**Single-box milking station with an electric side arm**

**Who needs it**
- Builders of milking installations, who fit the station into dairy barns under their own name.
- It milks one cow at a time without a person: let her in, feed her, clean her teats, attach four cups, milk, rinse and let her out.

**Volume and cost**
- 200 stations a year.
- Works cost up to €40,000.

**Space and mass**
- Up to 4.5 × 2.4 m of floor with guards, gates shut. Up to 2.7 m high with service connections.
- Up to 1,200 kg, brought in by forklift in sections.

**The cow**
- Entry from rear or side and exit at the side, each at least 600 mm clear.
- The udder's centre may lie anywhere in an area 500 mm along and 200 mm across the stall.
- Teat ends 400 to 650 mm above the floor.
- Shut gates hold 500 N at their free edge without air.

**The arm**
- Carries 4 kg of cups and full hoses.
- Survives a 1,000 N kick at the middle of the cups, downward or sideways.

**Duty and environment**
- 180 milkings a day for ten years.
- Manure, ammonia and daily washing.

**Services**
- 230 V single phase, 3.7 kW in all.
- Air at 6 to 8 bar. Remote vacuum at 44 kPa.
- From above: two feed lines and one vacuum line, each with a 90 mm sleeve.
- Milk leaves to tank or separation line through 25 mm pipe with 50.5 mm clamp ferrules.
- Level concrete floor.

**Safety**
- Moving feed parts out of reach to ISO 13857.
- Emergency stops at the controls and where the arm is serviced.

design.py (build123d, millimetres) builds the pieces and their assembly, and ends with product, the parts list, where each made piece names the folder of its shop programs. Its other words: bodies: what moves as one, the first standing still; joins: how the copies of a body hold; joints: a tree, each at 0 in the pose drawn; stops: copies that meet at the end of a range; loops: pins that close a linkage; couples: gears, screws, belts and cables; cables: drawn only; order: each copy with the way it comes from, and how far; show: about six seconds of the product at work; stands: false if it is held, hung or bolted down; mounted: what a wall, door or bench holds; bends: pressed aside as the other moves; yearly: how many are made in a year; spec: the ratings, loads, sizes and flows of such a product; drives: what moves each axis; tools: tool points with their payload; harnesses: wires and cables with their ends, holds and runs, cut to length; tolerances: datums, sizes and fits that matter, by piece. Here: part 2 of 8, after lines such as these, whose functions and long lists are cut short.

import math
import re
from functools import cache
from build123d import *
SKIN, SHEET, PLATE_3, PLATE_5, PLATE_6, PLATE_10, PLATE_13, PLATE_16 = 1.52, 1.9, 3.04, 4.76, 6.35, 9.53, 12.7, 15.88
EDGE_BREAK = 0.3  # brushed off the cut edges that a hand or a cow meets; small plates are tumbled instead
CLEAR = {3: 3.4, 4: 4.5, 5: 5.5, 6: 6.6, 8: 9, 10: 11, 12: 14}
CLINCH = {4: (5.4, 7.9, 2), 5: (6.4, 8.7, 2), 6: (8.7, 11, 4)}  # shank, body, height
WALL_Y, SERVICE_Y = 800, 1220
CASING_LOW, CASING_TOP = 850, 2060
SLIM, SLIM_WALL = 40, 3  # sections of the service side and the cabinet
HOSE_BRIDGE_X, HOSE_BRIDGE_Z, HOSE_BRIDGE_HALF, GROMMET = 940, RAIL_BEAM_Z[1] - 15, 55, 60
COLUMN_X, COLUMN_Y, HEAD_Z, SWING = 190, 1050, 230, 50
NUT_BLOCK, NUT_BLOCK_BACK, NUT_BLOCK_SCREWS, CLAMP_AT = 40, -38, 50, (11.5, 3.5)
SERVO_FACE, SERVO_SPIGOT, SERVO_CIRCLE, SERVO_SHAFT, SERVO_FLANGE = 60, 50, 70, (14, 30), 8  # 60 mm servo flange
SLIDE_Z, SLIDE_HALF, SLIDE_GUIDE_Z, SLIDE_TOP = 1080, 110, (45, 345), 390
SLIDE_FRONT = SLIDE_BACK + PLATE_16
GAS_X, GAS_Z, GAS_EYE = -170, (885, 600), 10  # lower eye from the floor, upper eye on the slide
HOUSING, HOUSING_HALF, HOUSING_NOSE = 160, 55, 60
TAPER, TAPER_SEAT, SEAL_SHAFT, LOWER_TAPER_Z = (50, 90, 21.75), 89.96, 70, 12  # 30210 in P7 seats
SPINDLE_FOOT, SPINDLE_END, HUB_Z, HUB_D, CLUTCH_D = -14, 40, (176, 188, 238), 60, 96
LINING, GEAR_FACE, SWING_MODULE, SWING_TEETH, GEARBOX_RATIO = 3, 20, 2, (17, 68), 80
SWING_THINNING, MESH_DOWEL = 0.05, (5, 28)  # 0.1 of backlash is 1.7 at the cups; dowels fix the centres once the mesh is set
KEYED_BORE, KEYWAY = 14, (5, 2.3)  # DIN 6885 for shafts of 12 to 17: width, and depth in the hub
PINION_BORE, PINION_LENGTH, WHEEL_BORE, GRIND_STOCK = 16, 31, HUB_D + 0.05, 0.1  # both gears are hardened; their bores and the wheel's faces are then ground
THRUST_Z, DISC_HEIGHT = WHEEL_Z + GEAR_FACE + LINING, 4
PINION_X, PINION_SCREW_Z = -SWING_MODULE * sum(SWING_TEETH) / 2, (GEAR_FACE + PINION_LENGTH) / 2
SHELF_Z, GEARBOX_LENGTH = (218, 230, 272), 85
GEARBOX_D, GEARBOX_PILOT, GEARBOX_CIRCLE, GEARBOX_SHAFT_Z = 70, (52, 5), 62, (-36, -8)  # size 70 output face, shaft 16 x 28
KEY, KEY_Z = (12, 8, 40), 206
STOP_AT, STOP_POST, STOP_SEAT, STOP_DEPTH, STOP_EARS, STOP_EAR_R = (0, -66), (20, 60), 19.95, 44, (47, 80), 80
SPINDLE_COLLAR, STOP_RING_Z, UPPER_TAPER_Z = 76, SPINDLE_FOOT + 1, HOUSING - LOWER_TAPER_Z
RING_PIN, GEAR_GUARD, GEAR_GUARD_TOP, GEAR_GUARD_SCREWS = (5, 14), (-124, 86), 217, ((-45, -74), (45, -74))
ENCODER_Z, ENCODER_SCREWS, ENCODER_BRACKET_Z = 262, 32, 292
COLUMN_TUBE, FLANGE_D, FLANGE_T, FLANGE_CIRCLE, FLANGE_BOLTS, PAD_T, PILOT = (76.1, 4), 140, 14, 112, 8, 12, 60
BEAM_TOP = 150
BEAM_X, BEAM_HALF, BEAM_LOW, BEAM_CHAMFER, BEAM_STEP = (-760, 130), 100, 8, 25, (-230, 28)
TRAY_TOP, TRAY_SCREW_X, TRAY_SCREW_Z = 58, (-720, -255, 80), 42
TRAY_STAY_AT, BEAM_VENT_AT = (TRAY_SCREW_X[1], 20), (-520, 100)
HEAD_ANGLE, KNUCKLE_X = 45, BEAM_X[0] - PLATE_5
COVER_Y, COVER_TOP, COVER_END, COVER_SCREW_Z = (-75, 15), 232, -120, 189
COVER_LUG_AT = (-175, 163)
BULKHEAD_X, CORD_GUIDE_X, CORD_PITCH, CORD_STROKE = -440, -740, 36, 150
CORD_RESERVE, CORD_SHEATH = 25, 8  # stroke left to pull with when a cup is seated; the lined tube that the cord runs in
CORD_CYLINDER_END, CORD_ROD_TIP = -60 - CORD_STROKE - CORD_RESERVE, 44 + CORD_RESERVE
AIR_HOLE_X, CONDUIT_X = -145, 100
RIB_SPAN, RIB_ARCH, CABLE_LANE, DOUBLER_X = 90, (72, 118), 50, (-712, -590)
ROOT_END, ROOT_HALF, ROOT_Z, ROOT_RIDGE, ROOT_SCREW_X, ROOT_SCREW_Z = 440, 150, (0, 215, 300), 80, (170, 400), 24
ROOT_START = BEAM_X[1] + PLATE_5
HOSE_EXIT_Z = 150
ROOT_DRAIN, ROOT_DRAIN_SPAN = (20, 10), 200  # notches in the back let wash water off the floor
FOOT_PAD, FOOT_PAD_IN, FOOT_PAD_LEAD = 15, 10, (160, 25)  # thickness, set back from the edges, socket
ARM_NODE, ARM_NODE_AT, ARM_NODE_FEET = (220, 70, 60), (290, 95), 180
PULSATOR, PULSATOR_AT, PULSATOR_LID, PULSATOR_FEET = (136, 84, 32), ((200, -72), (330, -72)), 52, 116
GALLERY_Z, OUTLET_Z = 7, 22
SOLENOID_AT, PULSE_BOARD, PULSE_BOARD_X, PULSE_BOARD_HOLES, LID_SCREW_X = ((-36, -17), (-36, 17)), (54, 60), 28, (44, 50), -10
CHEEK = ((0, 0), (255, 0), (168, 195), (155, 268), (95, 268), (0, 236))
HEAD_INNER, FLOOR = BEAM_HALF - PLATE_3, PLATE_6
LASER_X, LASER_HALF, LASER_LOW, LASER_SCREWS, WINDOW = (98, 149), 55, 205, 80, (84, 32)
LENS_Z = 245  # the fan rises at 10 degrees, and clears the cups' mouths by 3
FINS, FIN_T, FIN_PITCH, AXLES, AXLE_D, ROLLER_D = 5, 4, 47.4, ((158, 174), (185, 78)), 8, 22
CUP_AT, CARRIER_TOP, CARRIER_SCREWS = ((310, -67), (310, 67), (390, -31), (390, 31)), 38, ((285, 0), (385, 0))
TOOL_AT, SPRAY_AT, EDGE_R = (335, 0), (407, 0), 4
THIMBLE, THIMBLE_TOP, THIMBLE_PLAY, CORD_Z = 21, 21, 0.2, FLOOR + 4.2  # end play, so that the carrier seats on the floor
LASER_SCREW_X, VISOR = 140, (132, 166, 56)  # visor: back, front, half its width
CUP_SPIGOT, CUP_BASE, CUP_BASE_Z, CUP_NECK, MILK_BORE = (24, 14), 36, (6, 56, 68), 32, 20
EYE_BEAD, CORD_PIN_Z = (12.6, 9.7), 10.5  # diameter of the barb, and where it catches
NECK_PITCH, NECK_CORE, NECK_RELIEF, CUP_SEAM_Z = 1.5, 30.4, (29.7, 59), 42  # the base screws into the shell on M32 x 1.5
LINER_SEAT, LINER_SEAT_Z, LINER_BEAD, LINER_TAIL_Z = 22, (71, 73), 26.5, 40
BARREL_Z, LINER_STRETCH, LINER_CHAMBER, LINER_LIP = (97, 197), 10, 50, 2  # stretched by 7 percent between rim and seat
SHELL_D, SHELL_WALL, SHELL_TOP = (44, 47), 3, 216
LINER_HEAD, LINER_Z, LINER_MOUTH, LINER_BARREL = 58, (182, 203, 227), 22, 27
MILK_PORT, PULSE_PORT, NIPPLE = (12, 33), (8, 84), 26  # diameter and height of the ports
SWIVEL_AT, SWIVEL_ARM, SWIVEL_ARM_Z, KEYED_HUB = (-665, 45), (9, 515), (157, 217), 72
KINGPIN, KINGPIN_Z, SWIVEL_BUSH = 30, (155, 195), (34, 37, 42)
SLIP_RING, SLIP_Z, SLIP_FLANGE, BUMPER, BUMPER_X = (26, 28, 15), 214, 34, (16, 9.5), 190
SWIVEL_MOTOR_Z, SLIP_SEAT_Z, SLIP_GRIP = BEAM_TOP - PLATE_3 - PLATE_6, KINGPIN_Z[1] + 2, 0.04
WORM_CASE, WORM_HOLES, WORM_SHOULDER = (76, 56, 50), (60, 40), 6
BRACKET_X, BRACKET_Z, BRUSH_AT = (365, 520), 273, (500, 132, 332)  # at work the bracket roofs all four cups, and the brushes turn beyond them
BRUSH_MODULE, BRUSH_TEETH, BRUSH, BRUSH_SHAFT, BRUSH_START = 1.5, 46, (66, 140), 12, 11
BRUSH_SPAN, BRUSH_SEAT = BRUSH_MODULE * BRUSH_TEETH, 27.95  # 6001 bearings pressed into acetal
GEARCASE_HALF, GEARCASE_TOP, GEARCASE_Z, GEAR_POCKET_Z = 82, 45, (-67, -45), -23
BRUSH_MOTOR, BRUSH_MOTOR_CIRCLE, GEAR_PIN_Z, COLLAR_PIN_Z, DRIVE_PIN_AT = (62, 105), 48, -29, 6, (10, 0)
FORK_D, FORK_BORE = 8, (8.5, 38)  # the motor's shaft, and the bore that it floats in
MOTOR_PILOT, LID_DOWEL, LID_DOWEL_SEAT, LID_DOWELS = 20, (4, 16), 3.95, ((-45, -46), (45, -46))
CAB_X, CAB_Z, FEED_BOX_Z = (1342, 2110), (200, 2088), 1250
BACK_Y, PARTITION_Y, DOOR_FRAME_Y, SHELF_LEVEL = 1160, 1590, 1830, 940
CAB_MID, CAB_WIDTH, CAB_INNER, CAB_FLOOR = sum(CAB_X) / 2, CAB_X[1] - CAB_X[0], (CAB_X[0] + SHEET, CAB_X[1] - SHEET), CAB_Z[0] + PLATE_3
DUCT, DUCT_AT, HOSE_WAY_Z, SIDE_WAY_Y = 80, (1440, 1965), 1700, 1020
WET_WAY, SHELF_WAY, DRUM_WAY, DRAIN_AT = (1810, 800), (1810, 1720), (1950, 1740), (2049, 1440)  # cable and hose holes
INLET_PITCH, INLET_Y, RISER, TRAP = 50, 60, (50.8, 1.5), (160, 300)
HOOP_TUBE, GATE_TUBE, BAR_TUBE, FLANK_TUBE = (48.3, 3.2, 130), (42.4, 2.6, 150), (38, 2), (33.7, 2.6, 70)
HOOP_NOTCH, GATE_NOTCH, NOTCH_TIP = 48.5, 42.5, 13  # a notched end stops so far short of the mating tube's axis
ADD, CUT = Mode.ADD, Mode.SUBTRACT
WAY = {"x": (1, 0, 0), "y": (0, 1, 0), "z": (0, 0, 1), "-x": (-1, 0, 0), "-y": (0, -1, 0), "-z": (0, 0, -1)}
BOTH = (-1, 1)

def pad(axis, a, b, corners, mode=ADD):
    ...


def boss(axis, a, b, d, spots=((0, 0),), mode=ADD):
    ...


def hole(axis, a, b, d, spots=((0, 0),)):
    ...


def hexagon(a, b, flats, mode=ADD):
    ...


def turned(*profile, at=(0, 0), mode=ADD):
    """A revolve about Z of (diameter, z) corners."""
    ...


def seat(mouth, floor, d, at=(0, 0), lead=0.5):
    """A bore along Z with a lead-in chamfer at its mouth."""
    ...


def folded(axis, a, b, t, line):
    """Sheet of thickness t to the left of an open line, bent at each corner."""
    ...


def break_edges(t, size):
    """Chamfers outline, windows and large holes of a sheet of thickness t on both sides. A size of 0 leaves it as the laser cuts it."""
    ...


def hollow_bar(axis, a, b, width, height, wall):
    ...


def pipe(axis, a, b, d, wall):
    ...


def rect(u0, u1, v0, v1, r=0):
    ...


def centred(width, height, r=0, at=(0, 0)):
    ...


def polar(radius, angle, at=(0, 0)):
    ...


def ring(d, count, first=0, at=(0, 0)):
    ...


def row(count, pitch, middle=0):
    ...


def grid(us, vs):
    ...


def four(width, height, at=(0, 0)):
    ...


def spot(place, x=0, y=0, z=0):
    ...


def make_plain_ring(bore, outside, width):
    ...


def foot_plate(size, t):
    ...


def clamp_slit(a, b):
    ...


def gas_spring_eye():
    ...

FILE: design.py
@cache
def make_gas_spring():
    with BuildPart() as piece:
        gas_spring_eye()
        turned((0, 20), (22, 20, 3), (22, 555, 2), (10.1, 555), (10.1, 30), (0, 30))
    return piece.part


@cache
def make_gas_spring_rod():
    with BuildPart() as piece:
        gas_spring_eye()
        boss("z", 20, 545, 9.9)
    return piece.part


def make_spacer():
    return make_plain_ring(8.5, 16, GAS_EYE)


# Swing drive
@cache
def make_swing_housing():
    with BuildPart() as piece:
        pad("z", 0, HOUSING, [(-HOUSING_HALF, SLIDE_FRONT), (HOUSING_HALF, SLIDE_FRONT), (HOUSING_HALF, HOUSING_NOSE, 35), (-HOUSING_HALF, HOUSING_NOSE, 35)])
        hole("z", 0, HOUSING, 80)
        seat(0, LOWER_TAPER_Z + TAPER[2], TAPER_SEAT, lead=1)
        seat(HOUSING, UPPER_TAPER_Z - TAPER[2], TAPER_SEAT, lead=1)
        hole("y", SLIDE_FRONT, SLIDE_FRONT + 22, 8, HOUSING_HOLES)
        hole("z", HOUSING - 18, HOUSING, 6, GEAR_GUARD_SCREWS)
        hole("y", SLIDE_FRONT, SLIDE_FRONT + 16, MESH_DOWEL[0], HOUSING_DOWELS)
        seat(0, STOP_DEPTH, STOP_SEAT, STOP_AT)
    return piece.part


@cache
def make_taper_cup():
    with BuildPart() as piece:
        turned((84.1, 4.75), (TAPER[1], 4.75), (TAPER[1], TAPER[2] - 1), (TAPER[1] - 2, TAPER[2]), (75.6, TAPER[2]))
    return piece.part


@cache
def make_taper_cone():  # with its rollers
    with BuildPart() as piece:
        turned((TAPER[0], 1), (TAPER[0] + 2, 0), (68, 0), (84, 4.75), (76.5, 19.75), (TAPER[0], 19.75))
    return piece.part


@cache
def make_lip_seal(d, outside, width):
    with BuildPart() as piece:
        turned((d, 0), (outside, 0), (outside, width), (outside - 3, width), (outside - 3, 2), (d + 3, 2), (d + 3, width - 2), (d, width - 2))
    return piece.part


@cache
def make_spindle():
    with BuildPart() as piece:
        top, spigot = HUB_Z[2] - 2, COLUMN_TUBE[0] - 2 * COLUMN_TUBE[1] - 0.3
        turned((0, SPINDLE_FOOT - 16), (spigot - 2, SPINDLE_FOOT - 16), (spigot, SPINDLE_FOOT - 15), (spigot, SPINDLE_FOOT), (SPINDLE_COLLAR, SPINDLE_FOOT), (SPINDLE_COLLAR, -3), (SEAL_SHAFT, -3),
               (SEAL_SHAFT, LOWER_TAPER_Z - 2), (SEAL_SHAFT - 2, LOWER_TAPER_Z), (TAPER[0], LOWER_TAPER_Z), (TAPER[0], HUB_Z[0] - 1), (TAPER[0] - 2, HUB_Z[0]),
               (SPINDLE_END - 0.1, HUB_Z[0]), (SPINDLE_END - 0.1, top - 1), (SPINDLE_END - 2, top), (10, top), (10, top - 26), (0, top - 26))
        pad("y", SPINDLE_END / 2 - 5, SPINDLE_END, centred(KEY[0], KEY[2], 5.9, (0, KEY_Z)), CUT)
    return piece.part


@cache
def make_seal_sleeve():  # carries the nut's preload to the upper cone; the top seal runs on it
    with BuildPart() as piece:
        bore = TAPER[0] + 0.05
        turned((bore + 1, UPPER_TAPER_Z), (SEAL_SHAFT - 2, UPPER_TAPER_Z), (SEAL_SHAFT, UPPER_TAPER_Z + 2), (SEAL_SHAFT, HOUSING + 1), (bore, HOUSING + 1), (bore, UPPER_TAPER_Z + 0.5))
    return piece.part


@cache
def make_spindle_key():
    with BuildPart() as piece:
        pad("y", 0, KEY[1], centred(KEY[0] - 0.02, KEY[2] - 0.2, 5.9))
    return piece.part


@cache
def make_clutch_hub():
    with BuildPart() as piece:
        low, face, top = HUB_Z
        turned((SPINDLE_END, low + 1), (SPINDLE_END + 2, low), (CLUTCH_D, low), (CLUTCH_D, face), (HUB_D, face), (HUB_D, top - 1), (HUB_D - 2, top), (SPINDLE_END, top))
        pad("z", low, top, rect(0, SPINDLE_END / 2 + 3.3, -KEY[0] / 2, KEY[0] / 2), CUT)
        hole("y", -HUB_D, HUB_D, RING_PIN[0], [(0, THRUST_Z + PLATE_6 / 2)])
    return piece.part


@cache
def make_dowel(d, length):
    with BuildPart() as piece:
        turned((0, 0), (0.9 * d, 0), (d, 0.15 * d), (d, length - 0.15 * d), (0.9 * d, length), (0, length))
    return piece.part


@cache
def make_stop_ring():  # welded on the spindle, so that no shove passes the key; an ear meets the post one degree past each end of the swing
    with BuildPart() as piece:
        boss("z", 0, PLATE_10, CLUTCH_D + 14)
        for s in BOTH:
            pad("z", 0, PLATE_10, [(0, 0), *[(*polar(STOP_EAR_R, s * angle - 90), 3) for angle in STOP_EARS]])
        hole("z", 0, PLATE_10, SPINDLE_COLLAR + 0.3)
    return piece.part


@cache
def make_gear_guard():
    with BuildPart() as piece:
        (left, reach), back, relief = GEAR_GUARD, SLIDE_FRONT + 1, 2.5 * SKIN
        folded("y", back, reach - relief, SKIN, [(left, GEAR_GUARD_TOP), (left, HOUSING), (reach, HOUSING), (reach, GEAR_GUARD_TOP)])
        folded("x", left + relief, reach - relief, SKIN, [(back, HOUSING), (reach, HOUSING), (reach, GEAR_GUARD_TOP)])
        pad("z", HOUSING, HOUSING + SKIN, [(-37, back), (37, back), (37, 37, 36), (-37, 37, 36)], CUT)  # it slides on past the spindle's nut
        hole("z", HOUSING, HOUSING + SKIN, CLEAR[6], GEAR_GUARD_SCREWS)
    return piece.part


@cache
def make_gear_guard_lid():  # with the gearbox's shelf, it roofs the teeth
    with BuildPart() as piece:
        (left, reach), back, edge, clear = GEAR_GUARD, SLIDE_FRONT + 1, 36, CLUTCH_D / 2 + 4
        pad("z", 0, SKIN, [(left, edge), (-clear, edge, 3), (-clear, clear, 10), (clear, clear, clear - 2), (clear, back), (reach, back), (reach, reach, 3), (left, reach, 3)])
    return piece.part


def gear_teeth(module, count, a, b, backlash=0.15):
    """Involute teeth of 20 degrees; one lies on +X."""
    pitch = module * count / 2
    base, root, tip = pitch * math.cos(math.radians(20)), pitch - 1.25 * module, pitch + module

    def involute(r):
        angle = math.acos(min(base / r, 1))
        return math.tan(angle) - angle

    def half(r):
        return math.degrees((math.pi * module / 2 - backlash) / (2 * pitch) + involute(pitch) - involute(r))

    start = max(base, root)
    radii = (start, (start + tip) / 2, tip)
    with BuildSketch(Plane.XY.offset(a)) as sketch:
        with BuildLine():
            for middle in (360 * k / count for k in range(count)):
                for s in BOTH:
                    ThreePointArc(*[polar(r, middle + s * half(r)) for r in radii])
                    if start > root:
                        Line(polar(root, middle + s * half(start)), polar(start, middle + s * half(start)))
                Line(polar(tip, middle - half(tip)), polar(tip, middle + half(tip)))
                Line(polar(root, middle + half(start)), polar(root, middle + 360 / count - half(start)))
        make_face()
    extrude(sketch.sketch, b - a, dir=WAY["z"])


@cache
def make_swing_wheel(stock=0):
    with BuildPart() as piece:
        gear_teeth(SWING_MODULE, SWING_TEETH[1], -stock, GEAR_FACE + stock, SWING_THINNING)
        seat(-stock, GEAR_FACE + stock, WHEEL_BORE - 2 * stock, lead=0.5 + 2 * stock)
    return piece.part


@cache
def make_thrust_ring():  # two pins turn it with the hub, so that both linings carry torque and the nut stays set
    with BuildPart() as piece:
        pipe("z", 0, PLATE_6, CLUTCH_D, (CLUTCH_D - HUB_D - 0.5) / 2)
        pad("z", 0, PLATE_6, centred(SPINDLE_END + 2 * RING_PIN[1] + 2, RING_PIN[0] + 0.5), CUT)
    return piece.part


@cache
def make_clutch_spring():
    with BuildPart() as piece:
        turned((61, 1), (88, 0), (92, 0), (92, DISC_HEIGHT - 1), (66, DISC_HEIGHT), (61, DISC_HEIGHT))
    return piece.part


def make_end_washer():
    return make_plain_ring(CLEAR[10], 54, PLATE_5)


@cache
def make_encoder_magnet():
    with BuildPart() as piece:
        boss("z", 0, 3, 10)
    return piece.part


@cache
def make_swing_encoder():
    with BuildPart() as piece:
        turned((0, -11.5), (18, -11.5), (18, 0), (42, 0), (42, 24, 2), (12, 24), (12, 36), (0, 36))
        hole("z", 0, 8, 4, grid(row(2, ENCODER_SCREWS), [0]))
    return piece.part


@cache
def make_encoder_bracket():
    with BuildPart() as piece:
        folded("x", -28, 28, PLATE_3, [(SLIDE_FRONT, ENCODER_BRACKET_Z + 14), (SLIDE_FRONT, ENCODER_Z), (25, ENCODER_Z)])
        hole("y", SLIDE_FRONT, SLIDE_FRONT + PLATE_3, CLEAR[6], ENCODER_BRACKET_HOLES)
        hole("z", ENCODER_Z, ENCODER_Z + PLATE_3, 18.5)
        hole("z", ENCODER_Z, ENCODER_Z + PLATE_3, CLEAR[4], grid(row(2, ENCODER_SCREWS), [0]))
    return piece.part


@cache
def make_gearbox_shelf():
    with BuildPart() as piece:
        low, face, top = SHELF_Z
        pad("z", low, face, [(PINION_X - 33, SLIDE_FRONT), (PINION_X + 33, SLIDE_FRONT), (PINION_X + 33, 33, 10), (PINION_X - 33, 33, 10)])
        pad("z", face, top, rect(PINION_X - 33, PINION_X + 33, SLIDE_FRONT, SLIDE_FRONT + 16))
        seat(face, low, GEARBOX_PILOT[0], (PINION_X, 0))
        hole("z", low, face, CLEAR[5], ring(GEARBOX_CIRCLE, 4, 45, (PINION_X, 0)))
        hole("y", SLIDE_FRONT, SLIDE_FRONT + 16, 6, SHELF_HOLES)
        hole("y", SLIDE_FRONT, SLIDE_FRONT + 16, MESH_DOWEL[0], SHELF_DOWELS)
    return piece.part


@cache
def make_gearbox():  # its output bearings carry the overhung pinion until the clutch slips
    with BuildPart() as piece:
        pilot, depth = GEARBOX_PILOT
        turned((20.1, -depth), (pilot - 0.02, -depth), (pilot - 0.02, 0), (GEARBOX_D, 0), (GEARBOX_D, GEARBOX_LENGTH - 25), (20.1, GEARBOX_LENGTH - 25))
        pad("z", GEARBOX_LENGTH - 25, GEARBOX_LENGTH, centred(SERVO_FACE, SERVO_FACE, 3))
        hole("z", 45, GEARBOX_LENGTH, 26.1)
        hole("z", 58, GEARBOX_LENGTH, 39)
        hole("y", 0, SERVO_FACE, 8, [(CLAMP_AT[0], GEARBOX_LENGTH - 14)])  # for the key
        hole("z", GEARBOX_LENGTH - 4, GEARBOX_LENGTH, SERVO_SPIGOT)
        hole("z", 0, 10, 5, ring(GEARBOX_CIRCLE, 4, 45))
        hole("z", GEARBOX_LENGTH - 14, GEARBOX_LENGTH, 5, ring(SERVO_CIRCLE, 4, 45))
    return piece.part


@cache
def make_gearbox_output():
    with BuildPart() as piece:
        (tip, shoulder), d = GEARBOX_SHAFT_Z, PINION_BORE - 0.02
        turned((0, tip), (d - 1, tip), (d, tip + 0.5), (d, shoulder), (20, shoulder), (20, 44.9), (0, 44.9))
        pad("z", tip + 2, shoulder - 1, rect(0, PINION_BORE / 2 + 2, -2.48, 2.48))  # key
    return piece.part


@cache
def make_gearbox_input():  # slit clamping hub
    with BuildPart() as piece:
        turned((0, 45.1), (26, 45.1), (26, 60), (34, 60), (34, GEARBOX_LENGTH - 6), (SERVO_SHAFT[0], GEARBOX_LENGTH - 6), (SERVO_SHAFT[0], 53), (0, 53))
        clamp_slit(GEARBOX_LENGTH - 22, GEARBOX_LENGTH - 6)
    return piece.part


def keyed_bore(a, b, d=KEYED_BORE, stock=0):  # for a shaft with a DIN 6885 key
    width, depth = KEYWAY
    seat(a, b, d - 2 * stock, lead=0.5 + stock)
    pad("z", min(a, b), max(a, b), rect(0, d / 2 + depth, -width / 2, width / 2), CUT)


@cache
def make_swing_pinion(stock=0):
    with BuildPart() as piece:
        gear_teeth(SWING_MODULE, SWING_TEETH[0], 0, GEAR_FACE, SWING_THINNING)
        boss("z", GEAR_FACE, PINION_LENGTH, 28)
        keyed_bore(PINION_LENGTH, 0, PINION_BORE, stock)
        hole("y", 0, PINION_BORE, 5, [(0, PINION_SCREW_Z)])
    return piece.part


@cache
def make_column():
    with BuildPart() as piece:
        pipe("z", 0, SLIDE_Z + SPINDLE_FOOT - HEAD_Z - BEAM_TOP - PAD_T - FLANGE_T, *COLUMN_TUBE)
    return piece.part


@cache
def make_column_flange():
    with BuildPart() as piece:
        spigot = COLUMN_TUBE[0] - 2 * COLUMN_TUBE[1] - 0.3
        turned((25, -4), (PILOT - 2, -4), (PILOT - 0.1, -3), (PILOT - 0.1, 0), (FLANGE_D, 0), (FLANGE_D, FLANGE_T - 1), (FLANGE_D - 2, FLANGE_T),
               (spigot, FLANGE_T), (spigot, FLANGE_T + 7), (spigot - 2, FLANGE_T + 8), (25, FLANGE_T + 8))
        hole("z", 0, FLANGE_T, CLEAR[8], ring(FLANGE_CIRCLE, FLANGE_BOLTS))
    return piece.part


# Beam
@cache
def make_beam(broken=EDGE_BREAK):
    with BuildPart() as piece:
        side = [(BEAM_HALF, BEAM_LOW), (BEAM_HALF, BEAM_TOP - BEAM_CHAMFER), (BEAM_HALF - BEAM_CHAMFER, BEAM_TOP)]
        folded("x", *BEAM_X, PLATE_3, side + [(-y, z) for y, z in side[::-1]])
        pad("y", -BEAM_HALF, BEAM_HALF, rect(BEAM_X[0], BEAM_STEP[0], 0, BEAM_STEP[1]), CUT)
        hole("y", -BEAM_HALF, BEAM_HALF, CLEAR[5], grid(TRAY_SCREW_X, [TRAY_SCREW_Z]))
        hole("y", 0, BEAM_HALF, 6, [BEAM_VENT_AT])
        hole("z", BEAM_TOP - PLATE_3, BEAM_TOP, KINGPIN + 0.4, [SWIVEL_AT])
        hole("z", BEAM_TOP - PLATE_3, BEAM_TOP, 16.3, [BRUSH_LEAD_AT])
        hole("z", BEAM_TOP - PLATE_3, BEAM_TOP, 32.4, [(CONDUIT_X, 0), (AIR_HOLE_X, sum(COVER_Y) / 2)])
        hole("z", BEAM_TOP - PLATE_3, BEAM_TOP, CLEAR[5], four(*WORM_HOLES, SWIVEL_AT))
        break_edges(PLATE_3, broken)
    return piece.part


@cache
def make_beam_pad():
    with BuildPart() as piece:
        boss("z", 0, PAD_T, FLANGE_D)
        seat(PAD_T, 0, PILOT, lead=1)
        hole("z", 0, PAD_T, 8, ring(FLANGE_CIRCLE, FLANGE_BOLTS))
    return piece.part


@cache
def make_beam_rib():  # takes the column's moment into the beam's sides
    with BuildPart() as piece:
        (half, arch), top, inset = RIB_ARCH, BEAM_TOP - PLATE_3, PLATE_3 * math.tan(math.pi / 8)
        side = [(half, arch, 20), (half, TRAY_TOP + 4), (HEAD_INNER, TRAY_TOP + 4), (HEAD_INNER, BEAM_TOP - BEAM_CHAMFER - inset, 6), (BEAM_HALF - BEAM_CHAMFER - inset, top, 6)]
        pad("x", -PLATE_10 / 2, PLATE_10 / 2, side + [(-y, *rest) for y, *rest in side[::-1]])
    return piece.part


@cache
def make_swivel_doubler():
    with BuildPart() as piece:
        pad("z", 0, PLATE_6, rect(*DOUBLER_X, -72, 72, 5))
        hole("z", 0, PLATE_6, KINGPIN + 0.4, [SWIVEL_AT])
        hole("z", 0, PLATE_6, CLEAR[5], four(*WORM_HOLES, SWIVEL_AT))
    return piece.part


@cache
def make_beam_tray(broken=EDGE_BREAK):
    with BuildPart() as piece:
        folded("x", BEAM_X[0] + 2, BEAM_X[1] - 2, SHEET, [(-HEAD_INNER, TRAY_TOP), (-HEAD_INNER, BEAM_LOW), (HEAD_INNER, BEAM_LOW), (HEAD_INNER, TRAY_TOP)])
        hole("y", -BEAM_HALF, BEAM_HALF, CLINCH[5][0], grid(TRAY_SCREW_X, [TRAY_SCREW_Z]))
        hole("y", -BEAM_HALF, BEAM_HALF, CLEAR[4], [TRAY_STAY_AT])
        hole("z", 0, TRAY_TOP, 10, grid(TRAY_SCREW_X, [0]))  # drains
        break_edges(SHEET, broken)
    return piece.part


@cache
def make_beam_end():
    with BuildPart() as piece:
        pad("x", 0, PLATE_5, rect(-BEAM_HALF, BEAM_HALF, BEAM_LOW, BEAM_TOP, 2))
        pad("x", 0, PLATE_5, HOSE_WINDOW, CUT)
    return piece.part


@cache
def make_knuckle_plate():
    with BuildPart() as piece:
        pad("z", 0, PLATE_3, [(0, 0, 1), *[polar(2 * BEAM_HALF, s * HEAD_ANGLE / 2) for s in BOTH]])
    return piece.part


@cache
def make_knuckle_wall():
    with BuildPart() as piece:
        half = polar(2 * BEAM_HALF, HEAD_ANGLE / 2)[1]
        pad("x", 0, PLATE_3, [(-half, BEAM_LOW), (half, BEAM_LOW), (half, BEAM_TOP), (10, BEAM_TOP, 2), (10, COVER_TOP), (-half, COVER_TOP)])
    return piece.part


@cache
def make_cylinder_cover(broken=EDGE_BREAK):
    with BuildPart() as piece:
        (far, near), relief = COVER_Y, 2.5 * SKIN
        pad("z", COVER_TOP - SKIN, COVER_TOP, [(COVER_END - relief, far + relief), (COVER_END - relief, near - relief), (-852, near - relief), (-903, -41), (-830, far + relief)])
        folded("x", -848, COVER_END - relief, SKIN, [(near, BEAM_TOP), (near, COVER_TOP), (near - 20, COVER_TOP)])
        folded("x", -823, COVER_END - relief, SKIN, [(far + 20, COVER_TOP), (far, COVER_TOP), (far, BEAM_TOP)])
        folded("y", far + relief, near - relief, SKIN, [(COVER_END, BEAM_TOP), (COVER_END, COVER_TOP), (COVER_END - 20, COVER_TOP)])
        hole("y", far, near, CLEAR[4], COVER_SCREWS)
        break_edges(SKIN, broken)
    return piece.part


@cache
def make_cover_lug():
    with BuildPart() as piece:
        x, z = COVER_LUG_AT
        pad("y", 0, PLATE_5, [(x - 10, BEAM_TOP), (x + 10, BEAM_TOP), (x + 10, z + 10, 4), (x - 10, z + 10, 4)])
        hole("y", 0, PLATE_5, 4, [COVER_LUG_AT])
    return piece.part


def cover_bulkhead(d):
    far, near = COVER_Y[0] + SKIN, COVER_Y[1] - SKIN
    pad("x", -PLATE_10, 0, [(far, BEAM_TOP), (near, BEAM_TOP), (near, COVER_TOP - 3, 4), (far, COVER_TOP - 3, 4)])
    hole("x", -PLATE_10, 0, d, CORD_LINES)
    hole("y", far, far + 12, 4, [(-PLATE_10 / 2, COVER_SCREW_Z)])
    hole("y", near - 12, near, 4, [(-PLATE_10 / 2, COVER_SCREW_Z)])


@cache
def make_cylinder_bulkhead():  # for ISO 6432 noses
    with BuildPart() as piece:
        cover_bulkhead(22.3)
    return piece.part


@cache
def make_cord_bulkhead():
    with BuildPart() as piece:
        cover_bulkhead(12)
    return piece.part


@cache
def make_cord_eye():  # takes the ferrule of the cord's sheath, whose thrust seats its flange
    with BuildPart() as piece:
        barb, catch = EYE_BEAD
        turned((6, -3), (18, -3), (18, 0), (12, 0), (12, catch), (barb, catch), (barb, catch + 0.8), (11.4, 13), (9, 13), (6, 4))
    return piece.part


@cache
def make_cord_cylinder():
    with BuildPart() as piece:
        end = CORD_CYLINDER_END
        turned((8.1, 20), (22, 20), (22, 0), (27, 0), (27, -16), (21.3, -16), (21.3, end + 16), (27, end + 16), (27, end), (0, end), (0, end + 16), (20, end + 16), (20, -16), (8.1, -16))
        pad("z", -14, -3, rect(12, 24, -4, 4, 1))  # G1/8 banjo elbow; the rear port lies on the axis
    return piece.part


@cache
def make_cord_rod():
    with BuildPart() as piece:
        end = -43.9 - CORD_STROKE
        turned((0, end), (19.8, end), (19.8, end + 27.8), (8, end + 27.8), (8, CORD_ROD_TIP), (0, CORD_ROD_TIP))
        hole("y", -5, 5, 3.5, [(0, CORD_ROD_TIP - 6)])
    return piece.part


def root_outline(inset):
    side = [(ROOT_HALF - inset, ROOT_Z[0]), (ROOT_HALF - inset, ROOT_Z[1] - inset / 2), (ROOT_RIDGE - inset / 2, ROOT_Z[2] - inset)]
    return side + [(-y, z) for y, z in side[::-1]]


# Root housing with the pulsators
@cache
def make_root_plate():
    with BuildPart() as piece:
        pad("x", 0, PLATE_5, root_outline(2.5))
        pad("x", 0, PLATE_5, HOSE_WINDOW, CUT)
    return piece.part


@cache
def make_root_back():
    with BuildPart() as piece:
        pad("x", 0, PLATE_3, root_outline(2.5))
        hole("x", 0, PLATE_3, GROMMET, [(0, HOSE_EXIT_Z)])
        for y in row(2, ROOT_DRAIN_SPAN):
            pad("x", 0, PLATE_3, centred(ROOT_DRAIN[0], 2 * ROOT_DRAIN[1], 3, (y, ROOT_Z[0])), CUT)
    return piece.part


@cache
def make_root_floor():
    with BuildPart() as piece:
        half = ROOT_HALF - SKIN
        folded("x", ROOT_START, ROOT_END, PLATE_3, [(-half, 38), (-half, 0), (half, 0), (half, 38)])
        hole("y", -half, half, CLINCH[5][0], grid(ROOT_SCREW_X, [ROOT_SCREW_Z]))
        hole("z", 0, PLATE_3, CLEAR[5], ROOT_FEET)
        hole("z", 0, PLATE_3, 14, [FOOT_PAD_LEAD])
    return piece.part


@cache
def make_foot_pad():  # stops the arm if its tail comes down on a foot
    with BuildPart() as piece:
        pad("z", -FOOT_PAD, 0, rect(ROOT_START, ROOT_END, FOOT_PAD_IN - ROOT_HALF, ROOT_HALF - FOOT_PAD_IN, 10))
        hole("z", -FOOT_PAD, 0, 13, ROOT_FEET)
        boss("z", 0, 10, 12, [FOOT_PAD_LEAD])
    return piece.part


@cache
def make_root_hood(broken=EDGE_BREAK):
    with BuildPart() as piece:
        folded("x", BEAM_X[1], ROOT_END + PLATE_3, SKIN, root_outline(0))
        hole("y", -ROOT_HALF, ROOT_HALF, CLEAR[5], grid(ROOT_SCREW_X, [ROOT_SCREW_Z]))
        break_edges(SKIN, broken)
    return piece.part


@cache
def make_arm_node():
    with BuildPart() as piece:
        pad("z", 0, ARM_NODE[2] - 20, centred(*ARM_NODE[:2], 4))
        pad("z", 0, ARM_NODE[2], rect(-30, ARM_NODE[0] / 2, -ARM_NODE[1] / 2, ARM_NODE[1] / 2, 4))
        for y in row(4, 16):
            pad("z", 0, ARM_NODE[2], centred(72, 15, 1, (-70, y)))
        hole("z", 0, 15, 5, grid(row(2, ARM_NODE_FEET), [0]))
    return piece.part


@cache
def make_pulsator_base():  # vacuum comes in under both valves; each lets it out to one cup
    with BuildPart() as piece:
        length, width, height = PULSATOR
        pad("z", 0, height, centred(length, width, 12))
        hole("z", 2, height, 10, SOLENOID_AT)
        (valve_x, far), (_, near) = SOLENOID_AT
        hole("y", near, width / 2, 8, [(valve_x, GALLERY_Z)])
        hole("y", far, near, 6.8, [(valve_x, GALLERY_Z)])
        hole("x", -length / 2, valve_x - 9, 8, grid((far, near), [OUTLET_Z]))
        hole("z", OUTLET_Z, height, 3.5, grid([valve_x - 13], (far, near)))
        hole("z", 0, 18, 5, grid(row(2, PULSATOR_FEET), [0]))
        hole("z", height - 18, height, 4, [(LID_SCREW_X, 0)])
        hole("z", height - 11, height, 3, four(*PULSE_BOARD_HOLES, (PULSE_BOARD_X, 0)))
    return piece.part


@cache
def make_pulse_valve():
    with BuildPart() as piece:
        turned((4, -20), (10, -20), (10, 0), (31, 0), (31, 32, 2), (12, 32), (12, 36), (4, 36))
    return piece.part


@cache
def bare_board(size, holes):
    with BuildPart() as piece:
        pad("z", 0, 1.6, centred(*size))
        hole("z", 0, 1.6, 3.2, four(*holes))
    return piece.part


def make_pulse_board():
    return bare_board(PULSE_BOARD, PULSE_BOARD_HOLES)


@cache
def make_board_pillar():
    with BuildPart() as piece:
        hexagon(0, 6, 5)
        boss("z", -6, 0, 3)
        hole("z", 1, 6, 3)
    return piece.part


@cache
def moulded_lid():
    with BuildPart() as piece:
        for wall, mode in ((0, ADD), (2.5, CUT)):
            with BuildPart(mode=mode) as shell:
                with BuildSketch():
                    RectangleRounded(PULSATOR[0] - 2 * wall, PULSATOR[1] - 2 * wall, 12 - wall)
                extrude(amount=PULSATOR_LID - wall, taper=2)
                fillet(shell.edges().group_by(Axis.Z)[-1], 7 - wall)
        ceiling, well = PULSATOR_LID - 2.5, (LID_SCREW_X, 0)
        turned((0, 0), (13, 0), (15, ceiling, 1), (19, ceiling), (19, PULSATOR_LID), (0, PULSATOR_LID), at=well)
        turned((0, 2.5), (8.6, 2.5, 0.7), (10.6, PULSATOR_LID), (0, PULSATOR_LID), at=well, mode=CUT)
    return piece.part


@cache
def make_pulsator_lid():
    with BuildPart() as piece:
        add(moulded_lid())
        hole("z", 0, PULSATOR_LID, CLEAR[4], [(LID_SCREW_X, 0)])
        hole("z", 0, PULSATOR_LID, 15, [(PULSE_BOARD_X, 24)])
    return piece.part


# Head
@cache
def make_head_cheek():
    with BuildPart() as piece:
        pad("y", 0, PLATE_3, [(x, z, 3 * (x > 0)) for x, z in CHEEK])
        hole("y", 0, PLATE_3, CLEAR[4], AXLES)
    return piece.part


@cache
def make_head_back():
    with BuildPart() as piece:
        pad("x", 0, PLATE_5, rect(-HEAD_INNER, HEAD_INNER, FLOOR, CHEEK[5][1] - 2))
        pad("x", 0, PLATE_5, HOSE_WINDOW, CUT)
        pad("x", 0, PLATE_5, rect(30, 86, 160, 218, 10), CUT)  # for the cords
    return piece.part


@cache
def make_head_floor(broken=EDGE_BREAK):
    with BuildPart() as piece:
        side = [(0, HEAD_INNER), (CHEEK[1][0], HEAD_INNER), (330, 85, 20), (410, 45, 15)]
        pad("z", 0, FLOOR, side + [(x, -y, *r) for x, y, *r in side[::-1]])
        hole("z", 0, FLOOR, CLEAR[6], CARRIER_SCREWS)
        pad("z", 0, FLOOR, centred(110, 120, 20, (95, 0)), CUT)  # lets dirt out
        break_edges(FLOOR, broken)
    return piece.part


@cache
def make_head_hood():
    with BuildPart() as piece:
        folded("y", -HEAD_INNER, HEAD_INNER, SHEET, CHEEK[2:])
        hole("z", CHEEK[3][1] - SHEET, CHEEK[3][1], CLEAR[4], grid([LASER_SCREW_X], row(2, LASER_SCREWS)))
        with Locations(WINDOW_AT):
            Box(WINDOW[1], WINDOW[0], 3 * SHEET, mode=CUT)
    return piece.part


@cache
def make_laser_visor():  # keeps drips off the window
    with BuildPart() as piece:
        back, front, half = VISOR
        pad("z", 0, SKIN, rect(back, front, -half, half, 5))
        hole("z", 0, SKIN, CLEAR[4], grid([LASER_SCREW_X], row(2, LASER_SCREWS)))
    return piece.part


@cache
def make_laser_pane():
    with BuildPart() as piece:
        pad("z", 0, 3, centred(WINDOW[1] + 12, WINDOW[0] + 20, 4))
    return piece.part


@cache
def make_laser():
    with BuildPart() as piece:
        pad("y", -LASER_HALF, LASER_HALF, rect(*LASER_X, LASER_LOW, CHEEK[3][1] - SHEET, 4))
        hole("x", LASER_X[1] - 2, LASER_X[1], 22, grid(row(2, 52), [LENS_Z]))
        hole("z", CHEEK[3][1] - 10, CHEEK[3][1], 4, grid([LASER_SCREW_X], row(2, LASER_SCREWS)))
    return piece.part


@cache
def make_hose_fin():
    with BuildPart() as piece:
        pad("y", -FIN_T / 2, FIN_T / 2, [(128, 160, 8), (145, 192, 8), (178, 192, 16), (244, 115, 20), (244, 58, 10), (165, 58, 8)])
        hole("y", -FIN_T, FIN_T, AXLE_D + 0.2, AXLES)
    return piece.part


@cache
def make_hose_roller():
    with BuildPart() as piece:
        half = (FIN_PITCH - FIN_T - 0.2) / 2
        turned((AXLE_D + 0.2, -half), (ROLLER_D - 2, -half), (ROLLER_D, 1 - half), (ROLLER_D, half - 1), (ROLLER_D - 2, half), (AXLE_D + 0.2, half))
    return piece.part


def tie_rod(half):
    with BuildPart() as piece:
        boss("z", -half, half, AXLE_D)
        hole("z", -half, 14 - half, 4)
        hole("z", half - 14, half, 4)
    return piece.part


@cache
def make_roller_axle():
    return tie_rod(HEAD_INNER)


@cache
def make_tray_stay():  # keeps the tray's sides apart and the hoses off its floor
    return tie_rod(HEAD_INNER - SHEET)


@cache
def make_cup_carrier():
    with BuildPart() as piece:
        side = [(268, 98, 28), (338, 98, 26), (348, 62, 12), (420, 62, 28)]
        pad("z", FLOOR, CARRIER_TOP, side + [(x, -y, r) for x, y, r in side[::-1]])
        fillet(piece.edges().group_by(Axis.Z)[-1], EDGE_R)
        for x, y in CUP_AT:
            seat(CARRIER_TOP, CARRIER_TOP - CUP_SPIGOT[1] - 1, CUP_SPIGOT[0], (x, y), lead=3)
            pad("z", FLOOR, FLOOR + CORD_SHEATH, rect(250, x, y - CORD_SHEATH / 2, y + CORD_SHEATH / 2), CUT)  # grips the cord's sheath
        hole("z", FLOOR, THIMBLE_TOP, THIMBLE + 0.1, CUP_AT)
        hole("z", FLOOR, CARRIER_TOP, 13, CUP_AT)
        hole("z", FLOOR, FLOOR + 22, 6, CARRIER_SCREWS)
        hole("z", CARRIER_TOP - 22, CARRIER_TOP, 8, [SPRAY_AT])
    return piece.part


@cache
def make_cord_thimble():  # turns the cord upward over a polished trumpet; the sheath's ferrule sits in its side
    with BuildPart() as piece:
        top, roof = THIMBLE_TOP - THIMBLE_PLAY, CORD_Z + 3.3
        turned((17, FLOOR), (THIMBLE, FLOOR), (THIMBLE, top - 0.5), (THIMBLE - 1, top), (9, top), (7, top - 1), (7, roof, 4.5), (17, roof))
        hole("x", -THIMBLE, 0, 6, [(0, CORD_Z)])
    return piece.part


@cache
def make_nozzle():  # its jet leans toward +X
    with BuildPart() as piece:
        hexagon(0, 12, 14)
        turned((0, -16), (8, -16), (8, 0), (12, 0), (12, 18), (6, 24), (0, 24))
        hole("z", 6, 20, 3)
        with Locations(Pos(0, 0, 19) * Rot(0, 25, 0) * Pos(0, 0, 4)):
            Cylinder(0.5, 8, mode=CUT)
        hole("x", -10, 1, 6.1, [(0, 8)])
    return piece.part


# Teat cups, from the carrier's top
@cache
def make_cup_foot():
    with BuildPart() as piece:
        d, depth = CUP_SPIGOT
        turned((8, -depth), (d - 8, -depth), (d - 0.3, 6 - depth), (d - 0.3, 0), (40, 0), (40, 4), (CUP_BASE, CUP_BASE_Z[0]), (20.08, CUP_BASE_Z[0]), (20.08, 14), (19, 15), (8, 15))
        hole("y", -CUP_BASE, CUP_BASE, 3.2, [(0, CORD_PIN_Z)])
    return piece.part


@cache
def make_cup_base():
    with BuildPart() as piece:
        (low, shoulder, top), floor = CUP_BASE_Z, MILK_PORT[1] - 7
        turned((0, 21), (20, 21), (20, low + 0.5), (21, low), (CUP_BASE, low), (CUP_BASE, CUP_SEAM_Z), (CUP_BASE - 0.6, CUP_SEAM_Z + 0.3), (CUP_BASE - 0.6, shoulder),
               (NECK_RELIEF[0], shoulder), NECK_RELIEF, (CUP_NECK, NECK_RELIEF[1]), (CUP_NECK, top - 1), (CUP_NECK - 2, top), (MILK_BORE + 4, top), (MILK_BORE, top - 2), (MILK_BORE, floor), (0, floor))
        hole("x", -CUP_BASE, 0, MILK_PORT[0], [(0, MILK_PORT[1])])
        hole("x", 0, CUP_BASE, 1, [(0, LINER_TAIL_Z - 3)])  # lets in the air that carries the milk up to the meter
        hole("y", -CUP_BASE, CUP_BASE, 3, [(0, CORD_PIN_Z)])  # its pin holds the foot, and the cord is spliced round it
    return piece.part


@cache
def make_milk_nipple():
    with BuildPart() as piece:
        pipe("z", 0, NIPPLE, MILK_PORT[0], 1)
    return piece.part

def moulded_shell():
    with BuildPart() as piece:
        (narrow, wide), low, walls, (under, over) = SHELL_D, CUP_BASE_Z[1], 2 * SHELL_WALL, LINER_SEAT_Z
        turned((NECK_CORE + 0.2, low), (CUP_NECK + walls, low), (CUP_NECK + walls + 0.3, over), (narrow, over + 5, 5), (wide, SHELL_TOP), (wide - walls, SHELL_TOP), (narrow - walls, over + 6, 2),
               (CUP_NECK, over, 1), (LINER_SEAT + 2, over), (LINER_SEAT, over - 1), (LINER_SEAT + 0.4, under), (NECK_CORE - 0.1, under, 0.8))
    return piece.part


@cache
def make_cup_shell():
    with BuildPart() as piece:
        add(moulded_shell())
        hole("z", *CUP_BASE_Z[1:], CUP_NECK)
        hole("x", -SHELL_D[1], 0, PULSE_PORT[0], [(0, PULSE_PORT[1])])
    return piece.part


@cache
def make_pulse_nipple():  # pressed in from inside the shell, so that the hose pulls on its head
    with BuildPart() as piece:
        d = PULSE_PORT[0] + 0.08
        turned((5, -1.5), (11, -1.5), (11, 0.2), (d, 0.2), (d, NIPPLE - 2), (d - 1.5, NIPPLE), (5, NIPPLE))
    return piece.part


@cache
def make_liner():
    """Its tail is pulled through the shell until the bead snaps under the seat; the base then presses on the bead."""
    with BuildPart() as piece:
        (skirt, belly, top), (low, high) = LINER_Z, BARREL_Z
        tail, neck, under, over, start = (z + LINER_STRETCH for z in (LINER_TAIL_Z, CUP_BASE_Z[2], *LINER_SEAT_Z, low))  # it stands here at its free length
        rim, lip = SHELL_D[1] - 2 * SHELL_WALL + 0.4, top - LINER_LIP
        turned((MILK_BORE - 4, tail), (MILK_BORE - 1, tail), (MILK_BORE + 0.8, tail + 3), (MILK_BORE + 0.8, neck - 3), (LINER_BEAD, neck + 0.5), (LINER_BEAD, under), (LINER_SEAT + 0.4, under),
               (LINER_SEAT + 0.4, over), (LINER_BARREL, start), (LINER_BARREL, high), (rim, SHELL_TOP - 4), (rim, SHELL_TOP), (LINER_HEAD - 7, SHELL_TOP), (LINER_HEAD - 6, belly),
               (SHELL_D[1] - 1.5, skirt + 4), (SHELL_D[1] - 1.5, skirt), (LINER_HEAD - 7, skirt),
               (LINER_HEAD - 1, belly - 1), (LINER_HEAD + 0.4, belly), (LINER_HEAD - 0.6, belly + 1), (LINER_HEAD - 3, top, 4), (LINER_MOUTH, top, 1), (LINER_MOUTH, lip, 0.6),
               (LINER_CHAMBER, lip - 0.5, 2.5), (LINER_CHAMBER, SHELL_TOP + 3, 2), (rim - 4, SHELL_TOP + 2, 1), (rim - 5, SHELL_TOP - 4), (LINER_MOUTH, high), (LINER_MOUTH, start), (MILK_BORE - 2, over))
    return piece.part


# Brush unit
@cache
def make_worm_motor():
    with BuildPart() as piece:
        pad("z", -WORM_CASE[2], 0, centred(*WORM_CASE[:2], 6))
        boss("x", WORM_CASE[0] / 2, WORM_PLUG[0], 42, [WORM_PLUG[1:]])
        hole("z", -40, 0, 18.1)
        hole("z", -10, 0, 5, four(*WORM_HOLES))
    return piece.part


@cache
def make_worm_shaft(shoulder=WORM_SHOULDER):
    with BuildPart() as piece:
        turned((0, -39.9), (18, -39.9), (18, shoulder), (13.98, shoulder), (13.98, WORM_TIP - 0.5), (13, WORM_TIP), (6, WORM_TIP), (6, WORM_TIP - 14), (0, WORM_TIP - 14))
        pad("z", WORM_TIP - 20, WORM_TIP - 2, rect(4, 9, -2.48, 2.48))  # key
    return piece.part


@cache
def make_kingpin():  # its foot passes through the beam's top and is welded to the doubler too
    with BuildPart() as piece:
        face, top = KINGPIN_Z
        turned((20, SWIVEL_MOTOR_Z + 1), (KINGPIN, SWIVEL_MOTOR_Z + 1), (KINGPIN, BEAM_TOP), (54, BEAM_TOP), (54, face), (KINGPIN - 0.05, face), (KINGPIN - 0.05, top - 1), (KINGPIN - 2, top), (20, top))
    return piece.part


@cache
def make_swivel_bush():
    with BuildPart() as piece:
        outside, length, flange = SWIVEL_BUSH
        turned((KINGPIN + 0.06, 0), (flange, 0), (flange, 2), (outside, 2), (outside, length - 1), (outside - 0.8, length), (KINGPIN + 0.06, length))
    return piece.part


@cache
def make_swivel_hub():
    with BuildPart() as piece:
        low, top = SWIVEL_ARM_Z
        pipe("z", low, top, GATE_TUBE[0], (GATE_TUBE[0] - SLIP_RING[1] + SLIP_GRIP) / 2)
        seat(top, SLIP_Z, SLIP_FLANGE + 1)
        seat(low, KINGPIN_Z[1] + 1.5, SWIVEL_BUSH[0])
    return piece.part


@cache
def make_slip_sleeve():
    with BuildPart() as piece:
        low, top, d = SLIP_SEAT_Z, SWIVEL_MOTOR_Z + WORM_TIP, SLIP_RING[0] + SLIP_GRIP
        turned((0, low), (d - 1, low), (d, low + 1.5), (d, SLIP_Z + 0.3), (SLIP_FLANGE, SLIP_Z + 0.3), (SLIP_FLANGE, top), (0, top))
        keyed_bore(low, top)
    return piece.part


@cache
def make_bumper():
    with BuildPart() as piece:
        turned((0, 0), (BUMPER[0], 0), (BUMPER[0] - 2, BUMPER[1], 2), (0, BUMPER[1]))
    return piece.part


@cache
def make_keyed_hub():
    with BuildPart() as piece:
        boss("z", 0, KEYED_HUB, 24.8)
        keyed_bore(0, KEYED_HUB)
    return piece.part


def make_hub_washer():
    return make_plain_ring(CLEAR[6], 24, PLATE_3)


@cache
def make_swivel_arm():
    with BuildPart() as piece:
        hollow_bar("x", *SWIVEL_ARM, SLIM, SWIVEL_ARM_Z[1] - SWIVEL_ARM_Z[0], 2)
        hole("z", -SLIM, SLIM, GATE_NOTCH)
    return piece.part


@cache
def make_brush_bracket():
    with BuildPart() as piece:
        side, top, edge = -SLIM / 2 - PLATE_5, BRACKET_Z + PLATE_5, BRUSH_AT[1] + GEARCASE_HALF + 20
        folded("x", *BRACKET_X, PLATE_5, [(edge, top), (side, top), (side, SWIVEL_ARM_Z[0] + 8)])
        pad("z", BRACKET_Z, top, [(BRACKET_X[0], edge - 45), (BRACKET_X[0] + 45, edge), (BRACKET_X[0], edge)], CUT)
        hole("z", BRACKET_Z, top, CLEAR[6], [(BRUSH_AT[0] + z, BRUSH_AT[1] + x) for x, z in GEARCASE_FEET])
    return piece.part


@cache
def make_bracket_gusset():  # also shuts the arm's end, but for a drain slit
    with BuildPart() as piece:
        side, low = -SLIM / 2, SWIVEL_ARM_Z[0] + 5
        pad("x", SWIVEL_ARM[1], SWIVEL_ARM[1] + PLATE_3, [(side, low), (-side, low), (side + 65, BRACKET_Z), (side + 8, BRACKET_Z), (side, BRACKET_Z - 8)])
    return piece.part


def gearcase_outline():
    return [(-GEARCASE_HALF, GEARCASE_LOW, 6), (GEARCASE_HALF, GEARCASE_LOW, 6), (GEARCASE_HALF, GEARCASE_TOP, 12), (-GEARCASE_HALF, GEARCASE_TOP, 12)]


@cache
def make_brush_block():
    with BuildPart() as piece:
        pad("z", GEARCASE_Z[1], 0, gearcase_outline())
        fillet(piece.edges().group_by(Axis.Z)[-1], EDGE_R)
        pad("z", GEARCASE_Z[1], GEAR_POCKET_Z, centred(BRUSH_SPAN + 77, 77, 38), CUT)
        for at in BRUSH_AXES:
            seat(GEAR_POCKET_Z, GEAR_POCKET_Z + 8, BRUSH_SEAT, at)
            seat(0, -7, 22, at)
        hole("z", GEAR_POCKET_Z, 0, 19, BRUSH_AXES)
        hole("z", GEARCASE_Z[1], GEARCASE_Z[1] + 20, 5, GEARCASE_SCREWS)
        hole("z", GEARCASE_Z[1], GEARCASE_Z[1] + 13, LID_DOWEL_SEAT, LID_DOWELS)
        hole("y", GEARCASE_LOW, GEARCASE_LOW + 22, 6, GEARCASE_FEET)
    return piece.part


@cache
def make_brush_lid():  # closed on liquid gasket
    with BuildPart() as piece:
        back, face = GEARCASE_Z
        pad("z", back, face, gearcase_outline())
        fillet(piece.edges().group_by(Axis.Z)[0], EDGE_R)
        for at in BRUSH_AXES:
            seat(face, face - 8, BRUSH_SEAT, at)
        seat(back, face, MOTOR_PILOT, BRUSH_AXES[0])
        hole("z", face - 9, face, LID_DOWEL[0], LID_DOWELS)
        hole("z", back + 3, face, 19, BRUSH_AXES[1:])
        hole("z", back, face, CLEAR[5], GEARCASE_SCREWS)
        hole("z", back, face, CLEAR[4], ring(BRUSH_MOTOR_CIRCLE, 4, 45, BRUSH_AXES[0]))
        hole("z", face - 8, face, 8, ring(BRUSH_MOTOR_CIRCLE, 4, 45, BRUSH_AXES[0]))
    return piece.part


@cache
def make_brush_shaft():
    with BuildPart() as piece:
        low, top = GEARCASE_Z[0] + 5, BRUSH_START + BRUSH[1] - 1
        bore, depth = FORK_BORE
        turned((0, low + depth), (bore, low + depth), (bore, low), (BRUSH_SHAFT - 1, low), (BRUSH_SHAFT, low + 0.5), (BRUSH_SHAFT, top - 0.5), (BRUSH_SHAFT - 1, top), (6, top), (6, top - 18), (0, top - 18))
        hole("y", -BRUSH_SHAFT, BRUSH_SHAFT, 3, grid([0], (GEAR_PIN_Z, COLLAR_PIN_Z)))
    return piece.part


@cache
def make_brush_gear():
    with BuildPart() as piece:
        length = GEAR_POCKET_Z - GEARCASE_Z[1]
        gear_teeth(BRUSH_MODULE, BRUSH_TEETH, 1, 11)
        boss("z", 11, length - 1, 24)
        boss("z", 0, length, 16.5)
        hole("z", 0, length, BRUSH_SHAFT)
        hole("y", -15, 15, 3, [(0, GEAR_PIN_Z - GEARCASE_Z[1])])
    return piece.part


@cache
def make_brush_collar():
    with BuildPart() as piece:
        boss("z", 1, BRUSH_START, 28)
        seat(1, BRUSH_START, BRUSH_SHAFT)
        hole("y", -15, 15, 3, [(0, COLLAR_PIN_Z)])
        hole("z", 1, BRUSH_START, 3, [DRIVE_PIN_AT])
    return piece.part


@cache
def make_brush():
    with BuildPart() as piece:
        rows, d, length = 18, *BRUSH
        pad("z", 0, length, [polar(r, 360 * k / rows + turn) for k in range(rows) for r, turn in ((15, -6), (d / 2, -7.5), (d / 2, 7.5), (15, 6))])
        hole("z", 0, length, BRUSH_SHAFT + 0.1)
        hole("z", 0, 8, 3.3, [DRIVE_PIN_AT])
    return piece.part


@cache
def make_brush_cap():
    with BuildPart() as piece:
        turned((CLEAR[6], 0), (36, 0), (36, 5), (32, 7), (CLEAR[6], 7))
    return piece.part


@cache
def make_brush_motor():
    with BuildPart() as piece:
        boss("z", -BRUSH_MOTOR[1], 0, BRUSH_MOTOR[0])
        boss("z", 0, 4, MOTOR_PILOT - 0.03)
        hole("z", -30, 4, FORK_D + 0.1)
        hole("z", -8, 0, 4, ring(BRUSH_MOTOR_CIRCLE, 4, 45))
    return piece.part


@cache
def make_brush_motor_shaft():  # its forked end floats in the brush shaft's bore and drives the gear's cross pin
    with BuildPart() as piece:
        boss("z", GEARCASE_Z[0] - 29.9, GEAR_PIN_Z + 3, FORK_D)
        pad("y", -5, 5, rect(-1.55, 1.55, GEAR_PIN_Z - 1.55, GEAR_PIN_Z + 3), CUT)
    return piece.part


@cache
def make_motor_cap():  # bonded with the sealant that also pots the cable
    with BuildPart() as piece:
        d = BRUSH_MOTOR[0]
        turned((8, -10), (d, -10), (d + 6, -7), (d + 6, 10), (d + 1, 10), (d + 0.1, 9), (d + 0.1, 0), (8, 0))
    return piece.part


# End cabinet
@cache
def make_cabinet_floor(broken=EDGE_BREAK):
    with BuildPart() as piece:
        pad("z", 0, PLATE_3, rect(*CAB_INNER, BACK_Y, DOOR_FRAME_Y))
        hole("z", 0, PLATE_3, RISER[0] - 2 * RISER[1], [DRAIN_AT])
        hole("z", 0, PLATE_3, GROMMET, [DRUM_WAY])
        hole("z", 0, PLATE_3, CLEAR[8], PUMP_BOLTS)
        break_edges(PLATE_3, broken)
    return piece.part


@cache
def make_cabinet_leg():
    with BuildPart() as piece:
        hollow_bar("z", PLATE_6, CAB_Z[0], SLIM, SLIM, SLIM_WALL)
    return piece.part


def make_leg_foot():
    return foot_plate(120, PLATE_6)


def cabinet_side(front, low):
    pad("x", 0, SHEET, [(BACK_Y, CAB_Z[0]), (DOOR_FRAME_Y, CAB_Z[0]), (DOOR_FRAME_Y, CAB_Z[1]), (front, CAB_Z[1]), (front, low, 3), (BACK_Y, low)])


@cache
def make_inner_side(broken=EDGE_BREAK):
    with BuildPart() as piece:
        cabinet_side(WALL_Y, CASING_LOW)
        for z in (HOSE_WAY_Z, DUCT_AT[1] - 30):
            pad("x", 0, SHEET, centred(180, 110, 30, (SIDE_WAY_Y, z)), CUT)
        hole("x", 0, SHEET, CLEAR[6], CAB_BOLTS)
        break_edges(SHEET, broken)
    return piece.part


@cache
def make_outer_side(broken=EDGE_BREAK):
    with BuildPart() as piece:
        cabinet_side(WALL_Y, FEED_BOX_Z)
        pad("x", 0, SHEET, rect(BACK_Y + 10, PARTITION_Y - 4, CAB_Z[0] + 30, CAB_Z[1] - 40, 10), CUT)
        hole("x", 0, SHEET, CLINCH[5][0], [spot(at)[1:] for at in HINGE_SCREWS])
        break_edges(SHEET, broken)
    return piece.part
